**Survey quadcopter for hire**

**Who and why**
- A rental firm hires out battery-electric survey quadcopters by the day to land surveyors and building contractors.
- Crews change daily. Units get hard landings, rain and careless packing, and must go out again next morning.

**Volume**
- 500 aircraft a year.

**Flight**
- Hover 70 minutes without payload and at least 45 minutes with full payload, each time landing with a tenth of the charge left.
- Total thrust at least 1.7 times the weight with payload.
- Ready to fly without payload: at most 8.5 kg.
- At most 1,850 mm across the propeller tips.
- The battery must suit the firm's 22.2 V lithium chargers.

**Payload**
- Up to 1.5 kg, and up to 130 x 130 mm in plan and 200 mm high, hung under the aircraft on a VESA 100 pattern (four M4 on a 100 mm square).
- 12 V at 1.5 A for the payload.
- Rotor vibration must not blur survey photographs.

**Hard use**
- Landing at 1.5 m/s with full payload leaves no lasting damage, and the payload doesn't touch the ground.
- Outdoor use, IP43.
- Damage at one rotor must not end a day's hire: the crew restores the aircraft on site in five minutes, without tools.

**Transport and set-up**
- Packs by hand for a car. No item exceeds 700 x 700 x 500 mm, with propellers left on.
- An untrained person must not be able to put it together so that it looks right and flies wrong.

**Safety**
- The pilot can cut motor power at any moment.
- The motors can't start while people handle the aircraft on the ground.

The designer's answer:

**What seventy minutes asks for**

Flight time rules this aircraft, so I start with the rotors. Hover power falls as the disc area grows, and the tips may span 1,850 mm. Rotors of 666 mm on arms of 500 mm would spare the arm roots, which are the softest place, but would stop just short of seventy minutes. Rotors of 735 mm on arms of 550 mm just fit, and save about a tenth of the ideal power. The price is that the arm's free length beyond its joint grows from 230 to 280 mm. I take 735 mm propellers at 550 mm from the centre. Neighbouring rotors stand 778 mm apart, which leaves 43 mm between tips, and the span is 1,835 mm.

A pack of six cells gives the 22.2 V; with 32 Ah it holds 710 Wh and weighs 3.2 kg. My opening mass budget is 6.5 kg. The pieces as chosen come to about 7.7 kg, over my budget but inside the brief. At 7.7 kg the four discs need 320 W ideally. With blade, motor and controller losses I allow 520 W in all, so nine tenths of the pack lasts 0.9 x 710 / 520 = 1.23 h.

With payload the aircraft weighs 9.2 kg, or 90 N. Thrust of 1.7 times that asks 38.4 N of each rotor; the motors give about 40 N at peak, 160 N together. The load case for everything between propeller and body is 42 N.

**Arms that come off**

The aircraft must fit a car, and a broken rotor must be replaced on site. Folding arms would keep the wiring whole, but a broken one would send the aircraft to the workshop. I make each arm, with motor, speed controller and propeller, a unit that plugs in.

The joint lies 270 mm from the centre, so it carries 42 N x 280 mm = 11.8 N m. An aluminium spigot slides 50 mm into a 33 mm socket and bears on a land near each end. A knurled M40 x 1.5 collar pulls its flange against the socket's face. Inside, a five-pole connector carries power and signals. A key enters its slot 7 mm before the spigot seats, while the contacts engage for only the last 5 mm, so the arm is clocked first. The key lies on top for clockwise arms and underneath for the others. An arm of the wrong hand goes in only upside down, which nobody overlooks.

Arm and pod are one moulding in PA6-GF30. Where the spigot's tail ends, the tube is 36.4 mm outside and 33.2 mm inside; 42 N x 245 mm over 1,458 mm³ is 7.1 MPa. Moist PA6-GF30 bears about 30 MPa in fatigue, so strength isn't the question here, stiffness is.

**A bowl with a hole in it**

Two flat plates with tubes clamped between them would be stiff, but would need a second skin against rain. I mould the body as a bowl, 312 mm across, with four sleeves. It asks for draft of 0.6°, a slide in each sleeve and even walls: 1.5 mm in the floor, 1.9 mm in the flank. An inward lip would trap the core, so the rim is a moulding of its own, bonded on.

The battery must lift out of the top, which leaves the bowl open where it needs closing. Behind each sleeve the flank thickens to 3.5 mm between two gussets, and a keel runs down to the belly. An aluminium top frame, on twelve screws, and a deck, on eight, tie the four roots together across the opening. Both are laser-cut sheet, which suits 500 a year and many odd openings. The formed ASA dome carries no flight load. It twists 4° onto four studs, and all four positions are right.

With 230 mm of arm beyond the joint, I estimate that a motor would rise 4 mm at full thrust and that the arms would flap at 22 Hz. With 280 mm it's 6 to 7 mm and about 17 Hz. Spool-up passes through that at about 1,000 rpm; hover is at 1,500 rpm. That is the price of moulded nylon.

**Rotor drives**

A thrust of 42 N would need 1.46 N m at 2,260 rpm. Hover with payload needs 1.46 x 22.6 / 42 = 0.79 N m. A flat outrunner with a 76 x 8 mm stator gives 0.9 N m continuously and 1.4 N m at peak, which is good for 40 N, without a reducer to wear. Stator, winding and magnet ring are bought. The base and bell are turned, because their seats hold a 0.5 mm air gap.

Two 8 x 16 x 5 mm ball bearings carry the rotor. The lower takes the thrust; the upper slides on a 15 N wave spring. Their centres are only 10 mm apart, which keeps the motor flat but makes their life a matter for test.

Each propeller has three moulded blades, pressed onto bosses of a milled hub. Blades are matched in threes and the running rotor is trimmed with washers. The speed controller sits in the pod under the motor plate, which is its lid and heat sink.

**Legs and payload**

A 9.2 kg aircraft at 1.5 m/s brings 10 J. Stiff legs that gave 5 mm would put 4,000 N into the belly at the peak. Instead, two hoops of 8 x 0.6 mm spring-steel tube run under the belly in rubber bushes, so that their whole length bends. I estimate 10 N/mm for the four legs together: they give about 45 mm, or 55 mm if the rotors no longer lift. Standing, each leg bears 22.6 N at 213 mm, or 200 MPa. At 45 mm this becomes about 1,000 MPa and at 55 mm about 1,200 MPa. Even hard-drawn, 301 stainless yields at about 965 MPa and would stay bent. So the hoops are 51CrV4 spring steel, bent first, then hardened and tempered to yield at 1,400 MPa or more, and painted against rust. A 1 mm wall instead would still see about 1,000 MPa, because stiffer legs take more force.

The payload plate hangs on four rubber mounts. Its face lies 278 mm above the floor, so a 200 mm payload has 78 mm to spare. Between the leg clamps there are 143 mm.

**Power, wires and water**

Each controller holds its supply to 21 A, so the battery gives about 86 A at most, through a plug made for 90 A at peak and a 100 A fuse. The distribution board has transistors that open on the pilot's radio command while the avionics stay live. A switch in the belly keeps them open on the ground; in flight the flight controller bridges it, so that a bad contact can't stop the motors. The 12 V rail gives 2 A, of which the video transmitter takes 0.25 A.

All cables run inside, and saddles keep the harness clear of the battery. In the arms they're coiled, so that a motor lifts out to its plugs. Antennas stand under the belly, and the satellite receiver sits on the top frame.

Foam gaskets seal dome and pods, and O-rings seal the spigots. The motors themselves are open and drain through the pod. The barometer needs outside air, so the belly has a 7 mm vent, facing down behind gauze.

**Putting it together**

Inserts and sockets go into the body first, then belly fittings and landing gear. The deck is built on the bench and screwed in, then rim and top frame close the opening. Each arm is finished separately and plugged in, and its propeller follows. In the workshop, four screws under a pod free the motor plate with motor and controller.

**Against the brief**

- Hover without payload: 74 minutes by calculation, against 70. Not shown yet. The 666 mm rotors would take 550 W even at 7.5 kg, and stay up 69.7 minutes. The four minutes to spare are gone if a worn or cold pack holds a twentieth less, or if the power is a twentieth over my guess of 520 W, so the time is to be flown with everything on board before release; a shortfall needs a larger pack.
- Hover with payload: power grows to about 680 W, plus 18 W for the payload, which gives 55 minutes. Met on paper, to be tested.
- Thrust: 160 / 90 = 1.78 times the weight, if the motors reach 40 N within 21 A: too close to call, to be tested.
- Mass: about 7.7 kg of the 8.5 kg allowed, of which the longer arms and larger propellers take 0.2 kg. Met; weigh the first aircraft.
- Span: 2 x 550 + 735 = 1,835 mm. Met.
- Charger voltage: 22.2 V. Met.
- Payload: VESA 100, 143 mm between clamps and 278 mm of height. Met. At 55 mm of leg travel it pulls with 90 N, which brings the plate to about 120 MPa, and that yields at 240 MPa; the rubber mounts' pull in a hard landing is to be tested.
- Payload supply: 1.75 A left at 12 V. Met.
- Sharp photographs: to be tested, because of the soft arms. The rotors hover at about 1,500 rpm, or 25 Hz, and at 28 Hz with full payload. The rubber mounts calm that only if they're soft enough, so their stiffness is to be worked out first. The arms flap at about 17 Hz, and stiffer roots would bring them closer to that 25 Hz, so the roots stay as they are.
- Landing at 1.5 m/s: on both skids the payload keeps about 23 mm from the ground, by estimate. No lasting set: open. The tube sees about 1,200 MPa and yields at 1,400 MPa or more, but the skids spread, which lengthens the 213 mm lever and costs clearance. This, and a landing on one skid first, are to be worked out before the hoops are settled, then tested.
- IP43: to be tested for body and pods. Missed at the motors, where a 1 mm wire reaches the windings through the bell: their openings need gauze.
- Repair on site: a spare arm goes in by hand. The five minutes are to be timed.
- Transport: the largest item is the body on its skids, 611 x 560 x 442 mm. An arm with a 735 mm propeller, one blade turned back along it, takes 1.5 x 368 = 552 by 1.73 x 368 = 637 mm, and a few more for the blades' width. Both stay within 700 x 700 x 500 mm. Met.
- Wrong assembly: met for rotation. Two arms of one hand can trade places, which flies correctly but puts a yellow front arm at the back. If both pairs do, the tail looks like the front and the aircraft flies backwards: missed, until the arms share one colour and the body shows its front. Missed for a collar left half tight, which shows only as a wider gap at the sleeve. That arm can come off in flight, so each coupling needs a switch that only a tight collar closes, and the motors must not start until all four are closed. The socket fills the sleeve, so the switch's place is still to be found.
- Motor cut-off and ground lock: both provided, but missed if the flight controller hangs, as it can then block the first and bridge the second. The stop needs its own line from receiver to transistors, and the bridge must open by itself; then both are to be tested.
- Volume: moulding, sheet work and turning suit 500 a year. Not costed.

One weakness comes with four rotors: the aircraft can't stay level after losing one. Its fall can kill, so nobody may stand under its path. An 80 mm label on the dome's crown says so, and the manual must say so too before release. Flying over people would take a parachute, whose weight would cost hover time. The firm must still say whether its crews can keep the path clear. The model that follows still lacks the collar switches, arms of one colour, a mark for the front, gauze on the motors, the stop's own line and a bridge that opens by itself, and these hold up its release.

design.py (build123d, millimetres) builds the pieces and their assembly, and ends with product, the parts list, where each made piece names the folder of its shop programs. Its other words: bodies: what moves as one, the first standing still; joins: how the copies of a body hold; joints: a tree, each at 0 in the pose drawn; cables: drawn only; order: each copy with the way it comes from, and how far; show: about six seconds of the product at work; carries: the load of its use; yearly: how many are made in a year; spec: the ratings, loads, sizes and flows of such a product; drives: what moves each axis; tools: tool points with their payload; balances: it walks, flies, swims or balances. Part 1 of 3:

FILE: design.py
"""Survey quadcopter with plug-in arms: a round body under a dome, four outrunners with three-blade propellers, hooped skids."""

from itertools import pairwise
from math import asin, cos, degrees, pi, radians, sin, sqrt, tan

from build123d import *


# ---------------------------------------------------------------- layout
ARM_REACH, ARM_Z = 550, 355
CW, CCW = -1, 1
ROTORS = [  # name, bearing of the arm, hand seen from above, bearing of one blade; the aircraft faces -y
    ("front left rotor", -45, CW, 60),
    ("rear left rotor", 45, CCW, 2),
    ("rear right rotor", 135, CW, 49),
    ("front right rotor", -135, CCW, 70),
]
DRAFT = 0.6  # of cores, bosses and ribs
LEAN = tan(radians(DRAFT))
BOND = 0.1  # glue line
LEAD_IN = 0.5
M3_CLEAR, M4_CLEAR, M3_HEAD, M4_HEAD = 3.4, 4.5, 5.7, 7.6  # ISO 273 holes, ISO 7380 heads
M3_CORE, M4_CORE, THREAD_RUN_OUT = 2.5, 3.3, 1.5  # tap drills, and their depth past a blind thread
CLINCH_HOLE = {3: 4.2, 4: 7.1}  # for self-clinching nuts and standoffs
INSERT_L, STANDOFF_L = 5, 5
INSERT_RELIEF = 1.5  # behind a blind insert, for the melt and the screw's tip
M3_WASHER = (7, 3.2, 0.5)  # ISO 7089
SEAL_T, SEAL_SQUEEZE = 1, 0.1  # sealing washers, squeezed on each face
SEAL_GAP = SEAL_T - 2 * SEAL_SQUEEZE

BELLY_Z, BELLY_R, WALL_TOP = 295, 124.5, 381
BILGE_R, BILGE_SWEEP = 22, 62
FLANK_R = (ARM_Z - BELLY_Z - BILGE_R * (1 - cos(radians(BILGE_SWEEP)))) / cos(radians(BILGE_SWEEP))
BODY_R = BELLY_R + (BILGE_R - FLANK_R) * sin(radians(BILGE_SWEEP)) + FLANK_R
FLOOR_T, SIDE_T = 1.5, 1.9
SLEEVE_START, SLEEVE_END, SLEEVE_ROOT_D, SLEEVE_D, SLEEVE_BLEND = 146, 257, 42, 41, 4
SLEEVE_BORE = 38  # at the mouth
GUSSET_Y, GUSSET_X, GUSSET_TOP, RIB_T = 24, 141, 372, 1  # a gusset each side of a sleeve
ROOT_PAD_R, ROOT_PAD_T, KEEL_FROM, KEEL_TOP = 140, 1.6, (100, 124), 338  # between the gussets the flank is thicker, and a keel ties the sleeve to the leg's seat
RIB_TOP = 301  # of the ribs and bosses on the floor
DECK_BOSS_X, BOSS_D, BOSS_CORE_D, PAYLOAD_BOSS_D = 132, 7.5, 3.4, 9
CLOCK_RIB_W, CLOCK_RIB_H, CLOCK_RIB_IN = 2.8, 1.4, 2.5  # clocks a socket in its sleeve and a spigot in its arm
SWITCH_AT, PORT_AT, VENT_AT, LIGHT_AT = (100, 10), (100, -32), (-100, 0), (-88, 62)  # fittings in the belly
STUD_RING, STUD_RING_SEAT = (3, 1), (5.4, 0.8)  # O-rings between the studs and the flank
SWITCH_D, SWITCH_PANEL, SWITCH_DEPTH, SWITCH_PAD_D, FITTING_D, LIGHT_D, FITTING_PLAY = 6, 3, 14, 17, 12, 8, 0.2
FITTING_Z, FITTING_L = BELLY_Z - SEAL_GAP, 10
VENT_BORE, GAUZE_Z, GAUZE_T = 7, -3, 0.3  # the barometer reads the outside air through the vent, whose gauze lies up in its head, out of the spray
FITTING_NUTS = {SWITCH_D: (10, 3.2), LIGHT_D: (11, 3), FITTING_D: (17, 5)}  # across flats and height

# The inward lip of the body is a moulding of its own, bonded on
RIM_R, RIM_OPEN_R, RIM_H = BODY_R - (WALL_TOP - ARM_Z) * LEAN, 148, 3.5
RIM_SEAT_R, RIM_SEAT_T, RIM_TONGUE_H, RIM_TONGUE_T, RIM_LAND = 151.6, 1, 5, 1.6, 1.2
RIM_LUG_R, RIM_LUG_W, RIM_LUG_T = 142, 24, 2  # lugs under the top frame
RIM_LUGS = [bearing + turn for _, bearing, _, _ in ROTORS for turn in (-4, 4, 33)]  # two over each sleeve, one between sleeves
GASKET_R, GASKET_W, GASKET_T = 151.4, 2.8, 3  # soft foam, 25 kPa, faced with a slip film on which the dome twists

DOME_Z, DOME_TOP, CROWN_R, SHOULDER_R, CROWN_SWEEP = 385, 442, 290, 80, 22.5
DOME_T, DOME_LIP_R = 1.3, 151.4  # the lip presses the gasket
LABEL_D, LABEL_T = 80, 0.2  # the warning on the crown
SHOULDER_AT = ((CROWN_R - SHOULDER_R) * sin(radians(CROWN_SWEEP)), DOME_TOP - CROWN_R + (CROWN_R - SHOULDER_R) * cos(radians(CROWN_SWEEP)))
LATCHES, STUD_Z = 4, 371
STUD_D, STUD_L, STUD_FOOT_D, STUD_FOOT_L, STUD_THREAD = 4, 14.5, 8, 6.8, 5.2
LATCH_RING, LATCH_T = (146.5, 151.2), 1  # one ring, set in elastic adhesive under the lip and flush with its edge, carries all four hooks
LATCH_R, LATCH_BEND_R, LATCH_BEND, LATCH_RELIEF = 147.2, 1, 80, 1.5  # the hooks lean inward, and so lead the dome into the rim
LATCH_W, HOOK_BACK, HOOK_JAW, HOOK_H, HOOK_SLOT, HOOK_DETENT, DETENT_AT = 26, 6, 7, 4, 5.4, 0.4, 2.2
HOOK_ENTRY, HOOK_LIFT, DOME_TWIST = 10, 7, 4  # turned the wrong way, the dome climbs the studs and stands open
LATCH_TURN = degrees(asin((LATCH_W / 2 - HOOK_BACK) / (LATCH_R - 3 * LATCH_T)))
LATCH_UPRIGHT = (DOME_Z - STUD_Z - LATCH_T - LATCH_BEND_R + (LATCH_BEND_R + LATCH_T / 2) * cos(radians(LATCH_BEND))) / sin(radians(LATCH_BEND))

# The top frame above the sleeves, and deck and belly below them, carry the arms' moments across the body
FRAME_R, FRAME_T = RIM_OPEN_R - 0.5, 1.2
FRAME_OPENINGS = [((0, 0), 143, 212, 5), ((0, 0), 90, 254, 20), ((50, 0), 154, 170, 75), ((-103, 45), 44, 34, 10), ((-103, -45), 44, 34, 10)]
FRAME_NOTCH_R, FRAME_NOTCH = 137.5, (-21.5, 25)  # the dome's hooks go down through these notches only
GNSS_X, GNSS_D, GNSS_H, GNSS_SCREW_X = -104, 50, 14, 16  # on the top frame, which is its ground plane
BATTERY_W, BATTERY_L, BATTERY_H, BATTERY_EDGE = 135, 205, 65, 4
BATTERY_PAD, BATTERY_PAD_X, BATTERY_PAD_T, PAD_CORNER_R = (40, 18), 47, 8, 3  # firm foam, beside the legs' seats
BATTERY_Z = BELLY_Z + FLOOR_T + BATTERY_PAD_T
BATTERY_HEAD, BATTERY_HEAD_AT = (36, 22, 16), (32, 86)  # holds the protection board and the leads
STRAP_W, STRAP_T, STRAP_Y, STRAP_SLOT_X, STRAP_SLOT_W, ANCHOR_H = 20, 1.2, 27, 76, 3, 28
DECK_Z, DECK_T, DECK_R, DECK_BEND_R, DECK_NOTCH_D = 326, 1, 141, 1, 10  # the notches pass the rim's lugs
BAY, BAY_WALLS, BAY_WALL_H = (138, 207.4), (112, 184), 12  # four flanges of the deck stop the battery, and keep it off every cut edge
DECK_OPENING = tuple(size + 2 * (DECK_T + DECK_BEND_R) for size in BAY)
BAY_LEG = BAY_WALL_H - DECK_T - DECK_BEND_R
DECK_TOP, DECK_HOLE = DECK_Z + DECK_T, 4  # the holes take up the scatter of the moulded bosses
DECK_WINDOWS = [((101, 12), 34, 44), ((101, -38), 34, 28), ((-105, 0), 44, 72)]
GROMMET_AT, GROMMET_BORE, GROMMET_HOLE, GROMMET_D, GROMMET_LIP = [(90, -74), LIGHT_AT, (-88, -62)], 12, 14, 17, 1.2
AUTOPILOT_X, AUTOPILOT, AUTOPILOT_SCREWS = -104, (50, 82, 16), (40, 64)
PLATFORM, PLATFORM_T, PLATFORM_WINDOW, DAMPER_GRID = (50, 104), 1.2, (28, 72), (40, 94)
DAMPER_D, DAMPER_H = 8, 10
PLATFORM_Z = DECK_TOP + DAMPER_H
AUTOPILOT_TOP = PLATFORM_Z + PLATFORM_T + AUTOPILOT[2]
AUTOPILOT_PORTS = {"motors": (-8, 0), "power": (7, -28), "satellite": (16, -34), "data": (0, 30), "receiver": (8, 30), "light": (16, 30)}  # sockets in the lid
RADIOS = {  # place on the deck, case, lead, place of the antenna under the belly, its length
    "Video transmitter": ((0, -121), (50, 24, 12), "video", GROMMET_AT[2], 22),
    "Data radio": ((-23, 120), (44, 24, 10), "data", (-40, 110), 45),
    "Control receiver": ((25, 120), (38, 24, 9), "receiver", (42, 110), 30),
}
RADIO_SCREW_IN, RADIO_SCREW_SEAT, RADIO_PORT_IN, COAX_SOCKET, COAX_HOLE, ANTENNA_D = 4.5, 6, 6, (5, 3), 8, 8
SADDLE_X, LANE_Y, SADDLE_OPENING, SADDLE_FOOT, SADDLE_WALL, SADDLE_W = 56, 112, (9, 38), 7, 1.2, 6  # keep the harness out of the battery's way
PAYLOAD_PLATE, PAYLOAD_T, PAYLOAD_WINDOW = 116, 1.5, 82
PAYLOAD_SQUARE, PAYLOAD_STANDOFF_L = 100, 6  # 4 x M4 for the payload, as VESA 100, on standoffs that reach below the screw heads
MOUNT_R, MOUNT_D, MOUNT_H = 49, 15, 10  # rubber mounts
PAYLOAD_Z = FITTING_Z - MOUNT_H - PAYLOAD_T
PAYLOAD_FACE_Z = PAYLOAD_Z + PAYLOAD_T - PAYLOAD_STANDOFF_L

# ---------------------------------------------------------------- boards and plugs
PDB_AT, PDB_SIZE, PDB_T = (101, -8), (54, 108), 1.6  # distribution board
PDB_Z = DECK_Z + STANDOFF_L
PDB_HOLES = [(x, y) for x in (-23, 23) for y in (-50, -4, 50)]
PDB_INLET = (-5, 29.5)  # between the pins
PDB_OUTLETS = [(12, 0.5 - 10.5 * k) for k in range(4)]  # rear left, rear right, front right, front left
OUTLET_TURNS = (180, 0, 0, 180)  # the wires of an arm don't cross
PDB_PORTS = {"switch": (-15.4, -47.5, 90), "payload": (-8.2, -46.8, 90), "video": (-1, -45.5, 90), "power": (11, -46.8, 0)}  # place and turn
# Latching signal plugs: no two within a lead's reach have the same number of poles
POLES = {"switch": 2, "light": 2, "video": 3, "receiver": 3, "data": 4, "controller": 4, "payload": 6, "satellite": 6, "power": 9, "motors": 12}
ESC_D, ESC_T, ESC_FLATS, ESC_NOTCH, ESC_HOLES = 82, 1.6, (-31, 33.3), 13, (22, 56)  # speed controller
ESC_INLET, ESC_PORT = (-17.5, -7), (-25, 9)  # between the pins
PHASE_X, PHASE_D, LEAD_X = 29.5, 2, 35  # the motor's plug, its leads, and where they pass the plate
LEAD_SLOT, LEAD_LIP = (6.5, 13.5), 1.2  # the plug passes the slot, which the grommet on its leads then shuts
BOARD_HOLE, XT90_HOLE, XT30_HOLE = 3.2, 3.8, 1.8
PAD_SIZE, PAD_X, PAD_T, PAD_HOLE = (17, 38), 17.5, 4, M4_HEAD + 1  # gap pad over the power stage
# AMASS XT90, XT30 and MR30 and JST GH plugs as width, thickness, length of the shroud, depth of engagement, length of the grip, pitch of the poles
XT90, XT30, MR30 = (21.6, 10.8, 24.5, 10, 14, 10.9), (10.2, 5.2, 13, 6, 5, 5), (11.9, 5.2, 11, 5, 4, 3.5)
GH = {poles: (1.25 * poles + 3.25, 4.25, 4.2, 3, 3.1, 1.25) for poles in POLES.values()}
GH4 = GH[4]
SHROUD_T = 0.6

# ---------------------------------------------------------------- arm coupling, z outward from the socket's face, the key toward +x
COUPLING_X = 270
SEAT_D, SEAT_L, SEAT_PLAY = 33, 50, 0.05  # 33 H7/g6 after anodising
THREAD_D, THREAD_PITCH = 40, 1.5  # M40 x 1.5
SOCKET_L, SOCKET_LIP_D, SOCKET_LIP_T, SOCKET_RING_D, SOCKET_RING_T = 59, 26, 2, 42, 1.5
MOUTH_D, MOUTH_L = 33.8, 7.6  # the spigot's seal passes the key slot without touching it
RELIEF_D, RELIEF = 34.8, (-42, -16)  # the spigot bears on a land at each end
SOCKET_NOSE = COUPLING_X - SLEEVE_END
BRAKE_RING, BRAKE_GROOVE_D, GROOVE_W = (37, 2), 37.2, 3.15  # O-ring that brakes the collar
BRAKE_GROOVE_Z = SOCKET_RING_T - SOCKET_NOSE
SEAL_RING, SEAL_GROOVE_D, SEAL_GROOVE_W, SEAL_GROOVE_Z = (30, 1.5), 30.6, 2.15, -13
FLANGE_D, FLANGE_T, NECK_D, NECK_END, TAIL_END = 38, 3, 35, 7, 35
SPIGOT_BORE, SPIGOT_WAIST_D, SPIGOT_WAIST = 30.6, 27.6, (-15, 0)
KEY_D, KEY_L, KEY_Z, KEY_OUT = 3, 5, -5.5, 18.6  # the key clocks the arm before the contacts meet
NOTCH_W, NOTCH_L, KEY_SLOT_L = 3.1, 4.5, 7.3
# Socket and spigot are bonded on blasted, primed faces, then locked by a flush pin from below; each has a hole for either hand
LOCK_PIN_L, LOCK_PIN_HOLE, SOCKET_PIN_Z, SPIGOT_PIN_Z = 4, 3.1, -48, 21
PRESS = 0.02  # interference of pressed pins and shafts
COLLAR_D, COLLAR_FROM, COLLAR_TO, COLLAR_EDGE = 45, -11.2, 6.5, 1
COLLAR_KNURL = (-8, 3)
COLLAR_MOUTH_D, COLLAR_MOUTH_END, COLLAR_LIP_D = 40.6, -7.6, 35.3
PLUG_FLANGE, RECEPTACLE_FLANGE = (32.6, 1.8), (SEAT_D - 2 * BOND, 4.8)  # connector inserts
INSERT_BODY_L, LUG_W, LUG_L, BLEED_D = 9, 2.9, 2, 2  # the bleed hole lets the spigot push its air into the body
POWER_PIN_D, POWER_PIN_Y, SIGNAL_PIN_D, SIGNAL_PIN_X, SIGNAL_PITCH, PIN_L = 3.5, 4.5, 1, 7, 3, 5.4

ARM_ROOT = COUPLING_X + NECK_END - ARM_REACH
ARM_D, ARM_WALL = 37, 1.6
ARM_FLARE = [(-80, 0, 0), (-66, 0.2, 0), (-54, 1.6, 0.3), (-40, 5.5, 1.4)]  # place, swell in plan, swell in height
POD_R, POD_TOP, POD_DEPTH, POD_FOOT_R, POD_CORNER_R, POD_CORNER_SWEEP = 50, 21, 29, 30, 17, 70
POD_FLOOR_T, POD_SIDE_T, WEEP_D, POD_DOOR_TOP = 1.5, 1.9, 0.9, 2.5  # the tube opens into the pod under the plate only
POST_R, POST_D, POST_BORE, POST_SEAT, POST_HOLE = 35, 10, 7.3, 2.5, 4.4  # hollow posts; standoffs of the plate dowel it and take the screws' load
DRAIN_R, DRAIN_BEARING, DRAIN_D, DRAIN_RING, DRAIN_RING_SEAT = 40, 204, 4, (5, 1.5), (8.2, 1.2)  # a fifth post drains the well round the motor
POD_GASKET_D, POD_GASKET_W, POD_GASKET_T = 98.6, 4, 3  # foam, squeezed 30% by the pod's bore

# ---------------------------------------------------------------- motor, z from the top of its plate
MOTOR_Z, BELL_D, BELL_TOP, BELL_EDGE = 8, 84, 25, 1.5
PLATE_T, PLATE_D, PLATE_EYE_D = 1.5, 95.6, 14  # the plate is the lid over the speed controller
EYE_RING, EYE_RING_SEAT = (17, 1), (19.2, 0.8)  # O-ring round the eye, in the base's foot
MOTOR_PCD = 36  # 4 x M4
BEARING_BORE, BEARING_D, BEARING_W, BEARING_SPLIT_D, SPACER_L, SPACER_D = 8, 16, 5, 10.6, 5, 10.4  # 688 bearings
BEARING_TOP = 2 * BEARING_W + SPACER_L
BALL_PCD, BALL_D = 12, 2.4
BEARING_PRESS, BEARING_SLIP = 0.01, 0.02  # the lower bearing is pressed in and takes the thrust, the upper one slides
WAVE_SPRING, WAVE_GAP, WAVE_SQUEEZE = (12, 15.8, 0.15), 1, 0.2  # bore, outside, strip; it preloads the pair by 15 N
BASE_H, BASE_D, BASE_TUBE_D, BASE_RING_T, BASE_SHOULDER_D, BASE_SHOULDER_T, BASE_LIP_D = 16, 54, 21, 1.2, 57, 1.2, 14
BASE_FOOT_D, BASE_FOOT_H = 44, 1.5  # the windows drain under the ring
BASE_SPOKE_W, BASE_SPOKE_H, WINDOW_CORNER_R = 8, 7, 4
STACK_Z, STACK_H, STATOR_D, STATOR_YOKE_D, SLOTS, TOOTH_W, TOOTH_TIP = 8, 8, 76, 57, 36, 2.4, (1.2, 5)
COIL_W, COIL_END, AIR_GAP = 4.6, 2.8, 0.5
MAGNETS, MAGNET_W, YOKE_T, YOKE_Z = 42, 4.6, 1.5, (7.5, 19)
BELL_FOOT, BELL_DISC_T, BELL_RIM_T, BELL_HUB_D, BELL_SPOKES, BELL_SPOKE_W = 17, 2.2, 2.7, 29, 6, 5
SHAFT_END, SHAFT_THREAD, SHAFT_RELIEF, WASHER_T = 0.4, 9.5, (7.4, 0.9), 1.5  # the shaft ends short, so the washer clamps the rings
SPACER_BORE, WASHER_BORE = 8.2, 4.2
PILOT_D, PILOT_H, PROP_PCD = 12, 3.5, 23  # 4 x M3 round a pilot

BLADES, BLADE_PITCH = 3, 265  # the pitch gives 40 N for 1.4 N m at 2200 rpm
HUB_T, HUB_D, LOBE_W, LOBE_END, CLAMP_PLATE_T, CLAMP_RING = 3.5, 33, 17, 37.5, 2, (30, 39)
BLADE_SCREW_X, BLADE_HOLE = (22, 33), 5
BLADE_PRESS, BOSS_SHORT = 0.04, 0.2  # each blade is pressed onto two tapped bosses, which aim it and take its 480 N of pull; the plate clamps it at 10 MPa
# Blades are matched in threes to 10 g mm; washers under the outer screws, 3.7 g mm each, then trim the running rotor to G6.3, 8 g mm
TANG_START, TANG_HALF_W, TANG_T = 17, 12, 4.4
BLADE_ROWS = [  # radius, leading edge, trailing edge, share of the pitch, thickness, height of the edges
    (39, 16, -16, 0, TANG_T, TANG_T),
    (57, 21, -23, 0.33, 4.6, 2.3),
    (77, 23.5, -28.5, 0.76, 4.7, 1.1),
    (105, 25, -31, 0.97, 4.4, 1),
    (143.5, 24.3, -29.2, 1, 4, 1),
    (198.5, 21.5, -25.4, 1, 3.4, 1),
    (254, 18.2, -21, 1, 2.9, 1),
    (303.5, 14.9, -16.6, 1, 2.4, 1),
    (336.5, 11.6, -13.8, 1, 2.1, 1),
    (355.5, 7.7, -11, 1, 1.8, 1),
    (364, 3.3, -8.3, 1, 1.5, 1),
    (367.5, 0, -5.5, 1, 1.3, 1),
]
CAMBER, CHORD_STEPS = 0.04, (0, 0.04, 0.14, 0.3, 0.5, 0.75, 1)

HOOP_Y, HOOP_D, HOOP_FLAT, HOOP_ARCS = 85, 8, 91, [(140, 40), (320, 45)]  # half the straight; radius and sweep of each bow
HOOP_WALL, SKID_WALL, CAP_GRIP = 0.6, 0.6, 0.8  # the caps are stretched 6% onto the skid
CLAMP_X, CLAMP_L, CLAMP_W, CLAMP_H, CLAMP_EDGE, CLAMP_SCREW_Y = 84, 10, 27, 7.3, 1, 9.5
BUSH_D, BUSH_SQUEEZE, BUSH_FLANGE = 12, 0.3, (14, 2)
HOOP_Z = BELLY_Z - CLAMP_H
SKID_D, SKID_L, CAP_D, CAP_L = 14, 556, 18, 14
SKID_Z, CAP_T = CAP_D / 2, (CAP_D - SKID_D) / 2
TEE_L, TEE_H, TEE_WALL, TEE_FLOOR = 22, 27, 1.5, 8.7
(BOW_1, SWEEP_1), (BOW_2, SWEEP_2) = HOOP_ARCS
LEG_SLOPE = SWEEP_1 + SWEEP_2
KNEE_X = HOOP_FLAT + (BOW_1 - BOW_2) * sin(radians(SWEEP_1)) + BOW_2 * sin(radians(LEG_SLOPE))
KNEE_Z = HOOP_Z - BOW_1 + (BOW_1 - BOW_2) * cos(radians(SWEEP_1)) + BOW_2 * cos(radians(LEG_SLOPE))
SKID_X = KNEE_X + (KNEE_Z - SKID_Z) / tan(radians(LEG_SLOPE))
HOOP_END = (KNEE_Z - SKID_Z) / sin(radians(LEG_SLOPE)) - TEE_FLOOR

UP = (Align.CENTER, Align.CENTER, Align.MIN)
DOWN = (Align.CENTER, Align.CENTER, Align.MAX)
SIDES = (1, -1)


def polar(radius, count, start=0):
    return [(radius * cos(radians(a)), radius * sin(radians(a))) for a in (start + 360 * k / count for k in range(count))]


def grid(x, y):
    return [(i * x / 2, j * y / 2) for i in SIDES for j in SIDES]


def shifted(points, by):
    return [(x + by[0], y + by[1]) for x, y in points]


DECK_SCREWS = [tuple(Vector(DECK_BOSS_X, s * GUSSET_Y).rotate(Axis.Z, bearing))[:2] for _, bearing, _, _ in ROTORS for s in SIDES]
CLAMPS = grid(2 * CLAMP_X, 2 * HOOP_Y)
CLAMP_SCREWS = [(x, y + s * CLAMP_SCREW_Y) for x, y in CLAMPS for s in SIDES]
MOUNTS = polar(MOUNT_R, 4)
SADDLES = grid(2 * SADDLE_X, 2 * LANE_Y)
DAMPERS = shifted(grid(*DAMPER_GRID), (AUTOPILOT_X, 0))
RADIO_SCREWS = [(x + s * (size[0] / 2 - RADIO_SCREW_IN), y) for (x, y), size, *_ in RADIOS.values() for s in SIDES]
POSTS, MOTOR_SCREWS, HUB_SCREWS = polar(POST_R, 4, 45), polar(MOTOR_PCD / 2, 4), polar(PROP_PCD / 2, 4, 45)
BLADE_SCREWS = [p for x in BLADE_SCREW_X for p in polar(x, BLADES)]
FRAME_SCREWS = [polar(RIM_LUG_R, 1, bearing)[0] for bearing in RIM_LUGS]
GNSS_SCREWS = shifted(polar(GNSS_SCREW_X, 2), (GNSS_X, 0))
ANTENNAS = [at for *_, at, _ in RADIOS.values()]
DRAIN = polar(DRAIN_R, 1, DRAIN_BEARING)
PHASES = [(PHASE_X, k * MR30[5]) for k in (-1, 0, 1)]


def revolved(profile):
    """The closed outline [(radius, z), ...] turned about z."""
    with BuildPart() as part:
        with BuildSketch(Plane.XZ):
            Polygon(*profile, align=None)
        revolve(axis=Axis.Z)
    return part.part


def taper(start, end, d_start, d_end, z=0):
    """A cone along x."""
    return Solid.make_cone(d_start / 2, d_end / 2, end - start, Plane((start, 0, z), x_dir=(0, 0, 1), z_dir=(1, 0, 0)))


def post(d, top, bottom, lean=LEAN):
    """An upright boss or core pin with draft, d across at its top."""
    return Solid.make_cone(d / 2 + (top - bottom) * lean, d / 2, top - bottom, Plane.XY.offset(bottom))


def insert_hole(d):
    """The drafted hole for a threaded insert, its mouth on z = 0."""
    return post(d + 1 + INSERT_L * LEAN, 0, -INSERT_L, -LEAN)


def bend(thickness, radius, angle, width):
    """A bend that leaves a sheet on z = 0 at x = 0, toward -x and upward."""
    with BuildPart() as part:
        with BuildSketch(Plane.YZ):
            Rectangle(width, thickness, align=(Align.CENTER, Align.MIN))
        revolve(axis=Axis((0, 0, thickness + radius), (0, 1, 0)), revolution_arc=angle)
    return part.part


def folded(thickness, radius, angle):
    """Where that bend takes the sheet beyond it."""
    return Pos(Z=thickness + radius) * Rot(Y=angle) * Pos(Z=-thickness - radius)


def clock_rib(start, end, r_start, r_end, z=0, side=1):
    """A rib along the top or bottom of a tapered bore."""
    with BuildPart() as rib:
        with BuildSketch(Plane.XZ):
            Polygon(*[(x, z + side * (r + dr)) for x, r, dr in ((start, r_start, -CLOCK_RIB_H), (end, r_end, -CLOCK_RIB_H), (end, r_end, 0.5), (start, r_start, 0.5))][::side], align=None)
        extrude(amount=CLOCK_RIB_W / 2, both=True)
    return rib.part


# ================================================================ body
def bowl(floor=0, side=0, top=WALL_TOP):
    """The body's round outside, or the room in it for the given walls."""
    lean = LEAN if side else -LEAN
    with BuildPart() as part:
        with BuildSketch(Plane.XZ):
            with BuildLine():
                belly = Line((0, BELLY_Z + floor), (BELLY_R - side + floor, BELLY_Z + floor))
                bilge = JernArc(belly @ 1, belly % 1, BILGE_R - floor, BILGE_SWEEP)
                flank = JernArc(bilge @ 1, bilge % 1, FLANK_R - floor, 90 - BILGE_SWEEP + (-DRAFT if side else DRAFT))
                Polyline(flank @ 1, ((flank @ 1).X + lean * (top - (flank @ 1).Y), top), (0, top), belly @ 0)
            make_face()
        revolve(axis=Axis.Z)
    return part.part.rotate(Axis.Z, 20)


def sleeve_bore(x):
    return SLEEVE_BORE - 2 * LEAN * (SLEEVE_END - x)


def sleeve_core(hand, past=1):
    """The room in a sleeve; its clocking rib lies on top for a clockwise arm, underneath for the other."""
    rib_start, rib_end = SLEEVE_START - 1, COUPLING_X - SOCKET_L + CLOCK_RIB_IN
    core = taper(SLEEVE_START, SLEEVE_END + past, sleeve_bore(SLEEVE_START), sleeve_bore(SLEEVE_END + past), ARM_Z)
    return core - clock_rib(rib_start, rib_end, sleeve_bore(rib_start) / 2, sleeve_bore(rib_end) / 2, ARM_Z, -hand)


def web(*profile):
    """An upright rib with draft, its outline as (x, z)."""
    height = max(z for _, z in profile) - BELLY_Z
    with BuildPart() as rib:
        with BuildSketch(Plane.XZ):
            Polygon(*profile, align=None)
        extrude(amount=BOSS_D, both=True)
        with BuildSketch(Plane.YZ):
            with Locations((0, BELLY_Z)):
                Trapezoid(RIB_T + 2 * LEAN * height, height, 90 - DRAFT, align=(Align.CENTER, Align.MIN))
        extrude(amount=BODY_R, mode=Mode.INTERSECT)
    return rib.part


def arm_root():
    """Inside a sleeve's root: a pad on the flank, a gusset with a deck boss each side of it, and the keel."""
    under_deck, (toe, knee) = DECK_Z - 1, KEEL_FROM
    with BuildPart() as root:
        with Locations((knee, 0, BELLY_Z)):
            Box(BODY_R, 2 * GUSSET_Y, WALL_TOP - RIM_TONGUE_H - BOND - BELLY_Z, align=(Align.MIN, Align.CENTER, Align.MIN))
        add(bowl(FLOOR_T, SIDE_T + ROOT_PAD_T), mode=Mode.SUBTRACT)
        add(post(2 * ROOT_PAD_R, KEEL_TOP, BELLY_Z, -LEAN).rotate(Axis.Z, 90), mode=Mode.SUBTRACT)
        with Locations((0, GUSSET_Y), (0, -GUSSET_Y)):
            add(web((DECK_BOSS_X, BELLY_Z), (BODY_R, BELLY_Z), (BODY_R, GUSSET_TOP), (BODY_R - 6, GUSSET_TOP), (GUSSET_X, under_deck), (DECK_BOSS_X, under_deck)))
            add(Pos(DECK_BOSS_X) * post(BOSS_D, DECK_Z, BELLY_Z))
        add(web((toe, BELLY_Z), (BODY_R, BELLY_Z), (BODY_R, KEEL_TOP), (SLEEVE_START + 2, KEEL_TOP), (GUSSET_X, under_deck), (knee, under_deck), (toe, RIB_TOP)))
    return root.part


def body_ribs():
    """Arm roots, bosses and floor ribs, reaching halfway into the wall."""
    with BuildPart() as ribs:
        with PolarLocations(0, len(ROTORS), ROTORS[0][1]):
            add(arm_root())
        with BuildSketch(Plane.XY.offset(RIB_TOP)):
            with Locations(*[(0, s * HOOP_Y + t * (BATTERY_PAD[1] / 2 + RIB_T)) for s in SIDES for t in SIDES]):
                Rectangle(2 * CLAMP_X + CLAMP_L, RIB_T)
            Rectangle(2 * MOUNT_R, RIB_T)
        extrude(amount=BELLY_Z - RIB_TOP, taper=-2 * DRAFT)
        with Locations(*MOUNTS):
            add(post(PAYLOAD_BOSS_D, RIB_TOP, BELLY_Z))
        with Locations(SWITCH_AT):
            add(post(SWITCH_PAD_D, BELLY_Z + SWITCH_PANEL, BELLY_Z, 1))
        add(bowl(FLOOR_T / 2, SIDE_T / 2), mode=Mode.INTERSECT)
    return ribs.part


def leg_seat():
    """The upper half of a leg's clamp, moulded under the belly; the hoop's axis lies at the origin."""
    with BuildPart() as seat:
        with BuildSketch():
            SlotOverall(CLAMP_W + 1, CLAMP_L, rotation=90)
        extrude(amount=RIB_TOP - HOOP_Z, taper=-DRAFT)
        Cylinder(BUSH_D / 2 - BUSH_SQUEEZE, 2 * CLAMP_L, rotation=(0, 90, 0), mode=Mode.SUBTRACT)
        with Locations((0, CLAMP_SCREW_Y), (0, -CLAMP_SCREW_Y)):
            add(insert_hole(3), rotation=(180, 0, 0), mode=Mode.SUBTRACT)
            add(post(BOSS_CORE_D, INSERT_L + INSERT_RELIEF, 0), mode=Mode.SUBTRACT)
    return seat.part


def make_body(drilled=True):
    with BuildPart() as body:
        add(bowl())
        for _, bearing, _, _ in ROTORS:
            add(taper(SLEEVE_START, SLEEVE_END, SLEEVE_ROOT_D, SLEEVE_D, ARM_Z).rotate(Axis.Z, bearing))
        fillet(body.edges().filter_by(GeomType.BSPLINE), SLEEVE_BLEND)
        with Locations(*[(x, y, HOOP_Z) for x, y in CLAMPS]):
            add(leg_seat())
        add(bowl(FLOOR_T, SIDE_T, WALL_TOP + 1), mode=Mode.SUBTRACT)
        add(body_ribs())
        for _, bearing, hand, _ in ROTORS:
            add(sleeve_core(hand).rotate(Axis.Z, bearing), mode=Mode.SUBTRACT)
        with Locations((0, 0, ARM_Z)), PolarLocations(COUPLING_X + SOCKET_PIN_Z, len(ROTORS), ROTORS[0][1]):
            Cylinder(LOCK_PIN_HOLE / 2, SLEEVE_D, align=DOWN, mode=Mode.SUBTRACT)
        with Locations(*[(x, y, DECK_Z) for x, y in DECK_SCREWS]):
            add(insert_hole(3), mode=Mode.SUBTRACT)
            add(post(BOSS_CORE_D, 0, RIB_TOP - 0.5 - DECK_Z, -LEAN), mode=Mode.SUBTRACT)
        with Locations(*[(x, y, RIB_TOP) for x, y in MOUNTS]):
            add(insert_hole(4), mode=Mode.SUBTRACT)
            Hole(M4_CLEAR / 2)
        for points, d in (([SWITCH_AT], SWITCH_D), ([PORT_AT, VENT_AT], FITTING_D), ([LIGHT_AT, *ANTENNAS], LIGHT_D)):
            with Locations(*points):
                Cylinder((d + FITTING_PLAY) / 2, RIB_TOP, align=UP, mode=Mode.SUBTRACT)
        if drilled:
            with Locations((0, 0, STUD_Z)), PolarLocations(BODY_R, LATCHES):
                Cylinder(M3_CLEAR / 2, 4 * SIDE_T, rotation=(0, 90, 0), mode=Mode.SUBTRACT)
    return body.part


def rim_lug(reach):
    """A boss for an insert at the origin, tied to the rim's tongue by a plate and a rib that reach so far."""
    with BuildPart() as lug:
        with BuildSketch():
            Polygon((0, -BOSS_D / 2 + 0.2), (reach - 0.5, -RIM_LUG_W / 2), (reach, 0), (reach - 0.5, RIM_LUG_W / 2), (0, BOSS_D / 2 - 0.2), align=None)
        extrude(amount=-RIM_LUG_T, taper=DRAFT)
        with BuildSketch():
            Rectangle(reach, RIM_LUG_T, align=(Align.MIN, Align.CENTER))
        extrude(amount=-INSERT_L, taper=DRAFT)
        add(post(BOSS_D, 0, -INSERT_L, -LEAN))
        add(insert_hole(3), mode=Mode.SUBTRACT)
    return lug.part


def make_body_rim():
    tongue_r = BODY_R - SIDE_T + (WALL_TOP - ARM_Z) * LEAN - BOND
    slip = RIM_TONGUE_H * LEAN
    with BuildPart() as rim:
        with BuildSketch(Plane.XZ):
            with BuildLine():
                edge = Polyline((RIM_SEAT_R + 0.5, RIM_H), (RIM_SEAT_R, RIM_SEAT_T), (RIM_OPEN_R + 0.1, RIM_SEAT_T), (RIM_OPEN_R, 0), (RIM_OPEN_R + 0.1, -RIM_SEAT_T),
                                (tongue_r - RIM_TONGUE_T, -RIM_SEAT_T), (tongue_r - RIM_TONGUE_T + slip, -RIM_TONGUE_H), (tongue_r - slip - LEAD_IN, -RIM_TONGUE_H),
                                (tongue_r - slip, 1 - RIM_TONGUE_H), (tongue_r, 0), (RIM_R, 0), (RIM_R - RIM_LAND * LEAN, RIM_LAND))
                RadiusArc(edge @ 1, edge @ 0, -RIM_H)
            make_face()
        revolve(axis=Axis.Z)
        with Locations(*[Rot(Z=bearing) * Pos(RIM_LUG_R) for bearing in RIM_LUGS]):
            add(rim_lug(tongue_r - RIM_TONGUE_T / 2 - RIM_LUG_R))
    return rim.part


def make_top_frame():
    with BuildPart() as frame:
        with BuildSketch():
            Circle(FRAME_R)
            for at, width, length, radius in FRAME_OPENINGS:
                with Locations(at):
                    RectangleRounded(width, length, radius, mode=Mode.SUBTRACT)
            with PolarLocations(FRAME_NOTCH_R, LATCHES), Locations((0, FRAME_NOTCH[0])):
                RectangleRounded(20, FRAME_NOTCH[1] - FRAME_NOTCH[0], 2, align=Align.MIN, mode=Mode.SUBTRACT)
            for points, d in ((FRAME_SCREWS, DECK_HOLE), (GNSS_SCREWS, M3_CLEAR)):
                with Locations(*points):
                    Circle(d / 2, mode=Mode.SUBTRACT)
        extrude(amount=FRAME_T)
    return frame.part


def make_dome_gasket():
    with BuildPart() as gasket:
        with BuildSketch():
            Circle(GASKET_R)
            Circle(GASKET_R - GASKET_W, mode=Mode.SUBTRACT)
        extrude(amount=GASKET_T)
    return gasket.part


def dome_solid(inset=0, bottom=DOME_Z):
    """All that lies under the dome's skin, or under a face that much further in."""
    reach = sqrt((SHOULDER_R - inset) ** 2 - (bottom - SHOULDER_AT[1]) ** 2)
    with BuildPart() as part:
        with BuildSketch(Plane.XZ):
            with BuildLine():
                crown = JernArc((0, DOME_TOP - inset), (1, 0), CROWN_R - inset, -CROWN_SWEEP)
                shoulder = TangentArc(crown @ 1, (SHOULDER_AT[0] + reach, bottom), tangent=crown % 1)
                Polyline(shoulder @ 1, (0, bottom), crown @ 0)
            make_face()
        revolve(axis=Axis.Z)
    return part.part


def make_dome():
    with BuildPart() as dome:
        with Locations((0, 0, DOME_Z)):
            Cylinder(DOME_LIP_R, DOME_T, align=UP)
        fillet(dome.edges().sort_by(Axis.Z)[-1], 0.8 * DOME_T)
        add(dome_solid())
        add(dome_solid(DOME_T, DOME_Z - 1), mode=Mode.SUBTRACT)
    return dome.part


def make_warning_label():
    """A disc of film that lies on the dome's crown."""
    with BuildPart() as label:
        Cylinder(LABEL_D / 2, DOME_TOP + 1, align=UP)
        add(dome_solid(-LABEL_T), mode=Mode.INTERSECT)
        add(dome_solid(0, DOME_Z - 1), mode=Mode.SUBTRACT)
    return label.part


def hook_outline(root=0):
    """A hook in the flat, x back from the end of its bend: a jaw with a ramp and a detent, and over the entry a slope that lifts the dome."""
    seat, back, front = -LATCH_UPRIGHT - STUD_D / 2 - 0.12, -HOOK_BACK, LATCH_W - HOOK_BACK
    roof = seat + HOOK_SLOT
    with BuildSketch() as hook:
        with BuildLine(Pos(Y=HOOK_BACK - LATCH_W / 2)):
            edge = Polyline((roof, 0), (roof, HOOK_ENTRY), (roof - HOOK_LIFT, front), (root, front), (root, back), (seat - HOOK_H, back), (seat - HOOK_H, HOOK_JAW), (seat - 1, HOOK_JAW),
                            (seat + HOOK_DETENT, DETENT_AT + 0.6), (seat + HOOK_DETENT, DETENT_AT), (seat, DETENT_AT - 0.8), (seat, 0))
            ThreePointArc(edge @ 1, (seat + HOOK_SLOT / 2, -HOOK_SLOT / 2), edge @ 0)
        make_face()
        fillet([*hook.vertices().group_by(Axis.X)[0], hook.vertices().group_by(Axis.Y)[-1].sort_by(Axis.X)[0]], 1)
    return hook.sketch


def latch_ring():
    """The flat ring, cut back to where the hooks' bends begin."""
    with BuildSketch() as band:
        Circle(LATCH_RING[1])
        Circle(LATCH_RING[0], mode=Mode.SUBTRACT)
        with PolarLocations(LATCH_R, LATCHES):
            Rectangle(LATCH_W, LATCH_W + 2 * LATCH_RELIEF, align=(Align.MAX, Align.CENTER), mode=Mode.SUBTRACT)
    return band.sketch


def make_dome_latch():
    """Built with its hooks upward."""
    with BuildPart() as latch:
        extrude(latch_ring(), LATCH_T, dir=(0, 0, 1))
        with PolarLocations(LATCH_R, LATCHES):
            add(bend(LATCH_T, LATCH_BEND_R, LATCH_BEND, LATCH_W))
            add(folded(LATCH_T, LATCH_BEND_R, LATCH_BEND) * extrude(hook_outline(), LATCH_T, dir=(0, 0, 1), mode=Mode.PRIVATE))
    return latch.part


def stud_profile():
    return [(0, 0), (STUD_FOOT_D / 2, 0), (STUD_FOOT_D / 2, STUD_FOOT_L), (STUD_D / 2, STUD_FOOT_L + 1.2), (STUD_D / 2, STUD_L - LEAD_IN), (STUD_D / 2 - LEAD_IN, STUD_L), (0, STUD_L)]


def make_latch_stud():
    with BuildPart() as stud:
        add(revolved(stud_profile()))
        Cylinder(1.5, STUD_THREAD, align=UP, mode=Mode.SUBTRACT)  # M3
        Cylinder(M3_CORE / 2, STUD_THREAD + THREAD_RUN_OUT, align=UP, mode=Mode.SUBTRACT)
        Cylinder(STUD_RING_SEAT[0] / 2, STUD_RING_SEAT[1], align=UP, mode=Mode.SUBTRACT)
    return stud.part


BAY_SIDES = [(Rot(Z=90 * k) * Pos(DECK_OPENING[k % 2] / 2), BAY_WALLS[1 - k % 2]) for k in range(4)]  # where each flange's bend begins, and its length
ANCHORS = [Rot(Z=turn) * Pos(0, s * STRAP_Y) for turn in (0, 180) for s in SIDES]


def deck_outline():
    """The flat of the deck without its flanges."""
    with BuildSketch() as deck:
        Circle(DECK_R)
        RectangleRounded(*DECK_OPENING, 2, mode=Mode.SUBTRACT)
        for at, width, length in DECK_WINDOWS:
            with Locations(at):
                RectangleRounded(width, length, 8, mode=Mode.SUBTRACT)
        with Locations(*ANCHORS), Locations((STRAP_SLOT_X + STRAP_SLOT_W / 2, 0)):
            RectangleRounded(STRAP_SLOT_W, STRAP_W + 1, 0.5, mode=Mode.SUBTRACT)
        for points, d in ((DECK_SCREWS, DECK_HOLE), (DAMPERS + SADDLES, M3_CLEAR), (shifted(PDB_HOLES, PDB_AT) + RADIO_SCREWS, CLINCH_HOLE[3]), (GROMMET_AT, GROMMET_HOLE),
                          ([at for at, *_ in RADIOS.values() if at[1] > 0], COAX_HOLE), (FRAME_SCREWS, DECK_NOTCH_D)):
            with Locations(*points):
                Circle(d / 2, mode=Mode.SUBTRACT)
    return deck.sketch


def make_deck():
    with BuildPart() as deck:
        extrude(deck_outline(), DECK_T, dir=(0, 0, 1))
        for side, length in BAY_SIDES:
            with Locations(side * Pos(Z=DECK_T) * Rot(X=180)):
                add(bend(DECK_T, DECK_BEND_R, 90, length))
                with Locations(folded(DECK_T, DECK_BEND_R, 90)):
                    Box(BAY_LEG, length, DECK_T, align=(Align.MAX, Align.CENTER, Align.MIN))
    return deck.part


def make_battery_pad():
    with BuildPart() as pad:
        with BuildSketch():
            RectangleRounded(*BATTERY_PAD, PAD_CORNER_R)
        extrude(amount=BATTERY_PAD_T)
    return pad.part


def make_controller_tray():
    with BuildPart() as tray:
        with BuildSketch():
            RectangleRounded(*PLATFORM, 5)
            RectangleRounded(*PLATFORM_WINDOW, 6, mode=Mode.SUBTRACT)
            with Locations(*grid(*DAMPER_GRID), *grid(*AUTOPILOT_SCREWS)):
                Circle(M3_CLEAR / 2, mode=Mode.SUBTRACT)
        extrude(amount=PLATFORM_T)
    return tray.part


def make_payload_plate():
    with BuildPart() as plate:
        with BuildSketch():
            RectangleRounded(PAYLOAD_PLATE, PAYLOAD_PLATE, 7)
            RectangleRounded(PAYLOAD_WINDOW, PAYLOAD_WINDOW, 10, mode=Mode.SUBTRACT)
            for points, d in ((MOUNTS, M4_CLEAR), (grid(PAYLOAD_SQUARE, PAYLOAD_SQUARE), CLINCH_HOLE[4])):
                with Locations(*points):
                    Circle(d / 2, mode=Mode.SUBTRACT)
        extrude(amount=PAYLOAD_T)
    return plate.part


def make_distribution_board():
    with BuildPart() as board:
        with BuildSketch():
            RectangleRounded(*PDB_SIZE, 4)
            for points, d in ((PDB_HOLES, BOARD_HOLE), (shifted(polar(XT90[5] / 2, 2), PDB_INLET), XT90_HOLE), ([p for at in PDB_OUTLETS for p in shifted(polar(XT30[5] / 2, 2), at)], XT30_HOLE)):
                with Locations(*points):
                    Circle(d / 2, mode=Mode.SUBTRACT)
        extrude(amount=PDB_T)
    return board.part


# ================================================================ arm coupling
def socket_outside():
    """From the inner end to the face."""
    end, root = (sleeve_bore(x) / 2 - BOND for x in (COUPLING_X - SOCKET_L, SLEEVE_END))
    groove_end = BRAKE_GROOVE_Z + GROOVE_W
    return [(end - LEAD_IN, -SOCKET_L), (end, LEAD_IN - SOCKET_L), (root, -SOCKET_NOSE), (SOCKET_RING_D / 2, -SOCKET_NOSE), (SOCKET_RING_D / 2, BRAKE_GROOVE_Z),
            (BRAKE_GROOVE_D / 2, BRAKE_GROOVE_Z), (BRAKE_GROOVE_D / 2, groove_end), (THREAD_D / 2, groove_end), (THREAD_D / 2, -1), (THREAD_D / 2 - 1, 0)]


def socket_relief():
    """From the outer land to the inner one."""
    return [(SEAT_D / 2, RELIEF[1]), (RELIEF_D / 2, RELIEF[1] - 2), (RELIEF_D / 2, RELIEF[0] + 3), (SEAT_D / 2, RELIEF[0])]


def socket_inside(relieved=True):
    """From the face to the inner end."""
    lip = SOCKET_LIP_T - SOCKET_L
    return [(MOUTH_D / 2 + 0.3, 0), (MOUTH_D / 2, -0.8), (MOUTH_D / 2, -MOUTH_L), (SEAT_D / 2, -MOUTH_L - 1.2), *(socket_relief() if relieved else []),
            (SEAT_D / 2, lip), (SOCKET_LIP_D / 2, lip), (SOCKET_LIP_D / 2, -SOCKET_L)]


def notch(z, length, side=1):
    """A slot through one wall of a tube, open to its end at z."""
    with BuildPart() as cut:
        with BuildSketch(Plane.YZ):
            with Locations((0, z)):
                SlotOverall(2 * length, NOTCH_W, rotation=90)
        extrude(amount=side * THREAD_D)
    return cut.part


def make_socket():
    with BuildPart() as socket:
        add(revolved(socket_outside() + socket_inside()), rotation=(0, 0, 90))
        add([notch(0, KEY_SLOT_L), notch(-SOCKET_L, NOTCH_L)], mode=Mode.SUBTRACT)
        with Locations((0, 0, SOCKET_PIN_Z)):
            Cylinder((KEY_D - PRESS) / 2, THREAD_D, rotation=(0, 90, 0), mode=Mode.SUBTRACT)
    return socket.part


def arm_bore(x):
    return ARM_D - 2 * ARM_WALL - 2 * LEAN * (x - ARM_ROOT)


def spigot_nose():
    """From the tip to the flange, without the groove."""
    r = (SEAT_D - SEAT_PLAY) / 2
    return [(r - 0.4, -SEAT_L), (r, 1 - SEAT_L), (r, 0), (FLANGE_D / 2, 0), (FLANGE_D / 2, FLANGE_T)]


def spigot_tail():
    """From the flange to the end that is bonded in the arm."""
    root, end = (arm_bore(ARM_ROOT + along) / 2 - BOND for along in (0, TAIL_END - NECK_END))
    return [(NECK_D / 2, FLANGE_T), (NECK_D / 2, NECK_END), (root, NECK_END), (end, TAIL_END - 1), (end - 0.4, TAIL_END)]


def spigot_inside():
    """From the tail to the tip."""
    bore, waist, (low, high) = SPIGOT_BORE / 2, SPIGOT_WAIST_D / 2, SPIGOT_WAIST
    return [(bore, TAIL_END), (bore, high + 1.5), (waist, high), (waist, low), (bore, low - 1.5), (bore, -SEAT_L)]


def make_spigot():
    with BuildPart() as spigot:
        add(revolved(spigot_nose() + spigot_tail() + spigot_inside()), rotation=(0, 0, 90))
        with BuildSketch(Plane.XY.offset(SEAL_GROOVE_Z)):
            Circle(SEAT_D)
            Circle(SEAL_GROOVE_D / 2, mode=Mode.SUBTRACT)
        extrude(amount=SEAL_GROOVE_W, mode=Mode.SUBTRACT)
        with BuildSketch(Plane.YZ):
            with Locations((0, KEY_Z)):
                Circle((KEY_D - PRESS) / 2)
        extrude(amount=SEAT_D, mode=Mode.SUBTRACT)
        add([notch(-SEAT_L, NOTCH_L), *(notch(TAIL_END, NOTCH_L, s) for s in SIDES)], mode=Mode.SUBTRACT)
        with Locations((0, 0, SPIGOT_PIN_Z)):
            Cylinder((KEY_D - PRESS) / 2, THREAD_D, rotation=(0, 90, 0), mode=Mode.SUBTRACT)
    return spigot.part


def collar_outside():
    r = COLLAR_D / 2
    return [(r - LEAD_IN, COLLAR_FROM), (r, COLLAR_FROM + LEAD_IN), (r, COLLAR_TO - COLLAR_EDGE), (r - COLLAR_EDGE, COLLAR_TO)]


def collar_inside(thread_d=THREAD_D):
    """From the lip to the mouth."""
    mouth, relief = COLLAR_MOUTH_D / 2, FLANGE_T - GROOVE_W
    return [(COLLAR_LIP_D / 2, COLLAR_TO), (COLLAR_LIP_D / 2, FLANGE_T), (mouth, FLANGE_T), (mouth, relief), (thread_d / 2, relief),
            (thread_d / 2, COLLAR_MOUTH_END + mouth - thread_d / 2), (mouth, COLLAR_MOUTH_END), (mouth, COLLAR_FROM + 0.8), (mouth + 0.4, COLLAR_FROM)]


def make_collar():
    with BuildPart() as collar:
        add(revolved(collar_outside() + collar_inside()))
    return collar.part

# ================================================================ arm
def pod(floor=0, side=0, top=POD_TOP):
    """The pod's outside, or the room in it for the given walls."""
    lean = LEAN if side else -LEAN
    with BuildPart() as part:
        with BuildSketch(Plane.XZ):
            with BuildLine():
                foot = Line((0, floor - POD_DEPTH), (POD_FOOT_R - side + floor, floor - POD_DEPTH))
                corner = JernArc(foot @ 1, foot % 1, POD_CORNER_R - floor, POD_CORNER_SWEEP)
                flank = TangentArc(corner @ 1, (POD_R - side, 0), tangent=corner % 1)
                Polyline(flank @ 1, (POD_R - side + lean * top, top), (0, top), foot @ 0)
            make_face()
        revolve(axis=Axis.Z)
    return part.part.rotate(Axis.Z, 20)


def arm_core(past=1):
    start, end = ARM_ROOT - past, 8 - POD_R
    rib_start = ARM_ROOT + TAIL_END - NECK_END - CLOCK_RIB_IN
    lintel = split(pod(), Plane.XY.offset(POD_DOOR_TOP), mode=Mode.PRIVATE)
    return taper(start, end, arm_bore(start), arm_bore(end)) - clock_rib(rib_start, end + 1, arm_bore(rib_start) / 2, arm_bore(end + 1) / 2) - lintel


def make_arm():
    post_top = MOTOR_Z - PLATE_T
    with BuildPart() as arm:
        for x, wider, higher in ARM_FLARE:
            with BuildSketch(Plane.YZ.offset(x)):
                r = arm_bore(x) / 2 + ARM_WALL
                Ellipse(r + higher, r + wider, rotation=90) if wider else Circle(r).rotate(Axis.Z, 90)
        loft()
        add(taper(ARM_ROOT, ARM_FLARE[0][0], ARM_D, arm_bore(ARM_FLARE[0][0]) + 2 * ARM_WALL))
        add(pod())
        add(arm_core(), mode=Mode.SUBTRACT)
        add(pod(POD_FLOOR_T, POD_SIDE_T, POD_TOP + 1), mode=Mode.SUBTRACT)
        add([(Pos(*at) * post(POST_D, post_top, -POD_DEPTH)) & pod(POD_FLOOR_T / 2, POD_SIDE_T / 2) for at in POSTS + DRAIN])
        with Locations(*POSTS, *DRAIN):
            add(post(POST_BORE, post_top - POST_SEAT, -POD_DEPTH - 1), mode=Mode.SUBTRACT)
            Cylinder(POST_HOLE / 2, 2 * post_top, mode=Mode.SUBTRACT)
        with Locations(*DRAIN):
            add(post(DRAIN_RING_SEAT[0], post_top, post_top - DRAIN_RING_SEAT[1], -LEAN), mode=Mode.SUBTRACT)
        for x, d in ((0, WEEP_D), (ARM_ROOT - NECK_END + SPIGOT_PIN_Z, LOCK_PIN_HOLE)):
            with Locations((x, 0)):
                Cylinder(d / 2, POD_DEPTH, align=DOWN, mode=Mode.SUBTRACT)
    return arm.part


def make_motor_plate():
    with BuildPart() as plate:
        with BuildSketch():
            Circle(PLATE_D / 2)
            with Locations((LEAD_X, 0)):
                RectangleRounded(*LEAD_SLOT, 1.5, mode=Mode.SUBTRACT)
            for points, d in (([(0, 0)], PLATE_EYE_D), (MOTOR_SCREWS, M4_CLEAR), (POSTS + grid(*ESC_HOLES), CLINCH_HOLE[3]), (DRAIN, DRAIN_D)):
                with Locations(*points):
                    Circle(d / 2, mode=Mode.SUBTRACT)
        extrude(amount=PLATE_T)
    return plate.part


def make_pod_gasket():
    with BuildPart() as gasket:
        with BuildSketch():
            Circle(POD_GASKET_D / 2)
            Circle(POD_GASKET_D / 2 - POD_GASKET_W, mode=Mode.SUBTRACT)
        extrude(amount=POD_GASKET_T)
    return gasket.part


def make_speed_controller():
    with BuildPart() as board:
        with BuildSketch():
            Circle(ESC_D / 2)
            with Locations((ESC_FLATS[0], 0)):
                Rectangle(ESC_FLATS[1] - ESC_FLATS[0], 2 * ESC_D, align=(Align.MIN, Align.CENTER), mode=Mode.INTERSECT)
            with PolarLocations(POST_R + ESC_NOTCH, 4, 45):
                SlotCenterToCenter(2 * ESC_NOTCH, ESC_NOTCH, mode=Mode.SUBTRACT)
            for points, d in ((grid(*ESC_HOLES), BOARD_HOLE), (shifted(polar(XT30[5] / 2, 2, 90), ESC_INLET) + PHASES, XT30_HOLE)):
                with Locations(*points):
                    Circle(d / 2, mode=Mode.SUBTRACT)
        extrude(amount=ESC_T)
    return board.part


def make_thermal_pad():
    with BuildPart() as pad:
        with BuildSketch():
            with Locations((PAD_X, 0)):
                RectangleRounded(*PAD_SIZE, PAD_CORNER_R)
            with Locations(MOTOR_SCREWS[0]):
                Circle(PAD_HOLE / 2, mode=Mode.SUBTRACT)
        extrude(amount=PAD_T)
    return pad.part


# ================================================================ motor
def windows(inner_r, outer_r, spokes, spoke_w):
    """The openings between the spokes of a wheel."""
    with BuildSketch() as openings:
        Circle(outer_r)
        Circle(inner_r, mode=Mode.SUBTRACT)
        with PolarLocations(outer_r, spokes):
            Rectangle(2 * outer_r, spoke_w, mode=Mode.SUBTRACT)
        fillet(openings.vertices(), WINDOW_CORNER_R)
    return openings.sketch


BASE_POCKET = (BASE_TUBE_D / 2, BASE_D / 2 - BASE_RING_T)
BASE_WINDOWS = (BASE_POCKET[0] + 0.5, BASE_POCKET[1] - 0.5, len(MOTOR_SCREWS), BASE_SPOKE_W)
BELL_POCKET = (BELL_HUB_D / 2, BELL_D / 2 - BELL_RIM_T)
BELL_WINDOWS = (BELL_POCKET[0] + 1.5, BELL_POCKET[1] - 1, BELL_SPOKES, BELL_SPOKE_W)


def base_outside():
    """From the foot to the top."""
    r, shoulder, low = BASE_D / 2, BASE_SHOULDER_D / 2, STACK_Z - BASE_SHOULDER_T
    return [(BASE_FOOT_D / 2, 0), (BASE_FOOT_D / 2, BASE_FOOT_H), (r, BASE_FOOT_H), (r, low), (shoulder, low), (shoulder, STACK_Z),
            (r - PRESS, STACK_Z), (r - PRESS, BASE_H - LEAD_IN), (r - LEAD_IN, BASE_H)]


def base_inside():
    """From the top to the foot."""
    slip, press, lip, land = (BEARING_D + BEARING_SLIP) / 2, (BEARING_D - BEARING_PRESS) / 2, BASE_LIP_D / 2, BEARING_W + SPACER_L - WAVE_GAP
    seat_r, seat_z = EYE_RING_SEAT[0] / 2, EYE_RING_SEAT[1]
    return [(slip + 0.3, BASE_H), (slip, BASE_H - 0.6), (slip, land), (lip, land), (lip, BEARING_W), (press, BEARING_W), (press, seat_z + 0.5), (press + 0.3, seat_z), (seat_r, seat_z), (seat_r, 0)]


def make_motor_base():
    with BuildPart() as base:
        add(revolved(base_outside() + base_inside()))
        with BuildSketch(Plane.XY.offset(BASE_SPOKE_H)):
            Circle(BASE_POCKET[1])
            Circle(BASE_POCKET[0], mode=Mode.SUBTRACT)
        extrude(amount=BASE_H, mode=Mode.SUBTRACT)
        extrude(windows(*BASE_WINDOWS), BASE_H, dir=(0, 0, 1), mode=Mode.SUBTRACT)
        with Locations(*MOTOR_SCREWS):
            Hole(2)  # M4
        with Locations((BASE_D / 2, 0, STACK_Z)):
            Box(4 * BASE_RING_T, NOTCH_W, STACK_H, align=UP, mode=Mode.SUBTRACT)  # for the stator's key
    return base.part


def bell_outside():
    """From the nose that bears on the upper bearing to the top."""
    r, spigot = BELL_D / 2, BELL_D / 2 - YOKE_T - PRESS
    return [(SPACER_D / 2, BEARING_TOP), (SPACER_D / 2, BELL_FOOT), (spigot - 0.3, BELL_FOOT), (spigot, BELL_FOOT + 0.3),
            (spigot, YOKE_Z[1]), (r, YOKE_Z[1]), (r, BELL_TOP - BELL_EDGE), (r - BELL_EDGE, BELL_TOP)]


def make_motor_bell():
    bore = (BEARING_BORE - PRESS) / 2
    with BuildPart() as bell:
        add(revolved(bell_outside() + [(bore + 0.3, BELL_TOP), (bore, BELL_TOP - 0.3), (bore, BEARING_TOP)]))
        with BuildSketch(Plane.XY.offset(BELL_TOP - BELL_DISC_T)):
            Circle(BELL_POCKET[1])
            Circle(BELL_POCKET[0], mode=Mode.SUBTRACT)
        extrude(amount=-BELL_TOP, mode=Mode.SUBTRACT)
        extrude(windows(*BELL_WINDOWS), BELL_TOP, dir=(0, 0, 1), mode=Mode.SUBTRACT)
        with Locations(*HUB_SCREWS):
            Hole(1.5)  # M3
    return bell.part


def shaft_head():
    """The head that holds the bell down and centres the propeller."""
    pilot, top = (PILOT_D - SEAT_PLAY) / 2, BELL_TOP + PILOT_H
    return [(pilot, BELL_TOP), (pilot, top - LEAD_IN), (pilot - LEAD_IN, top)]
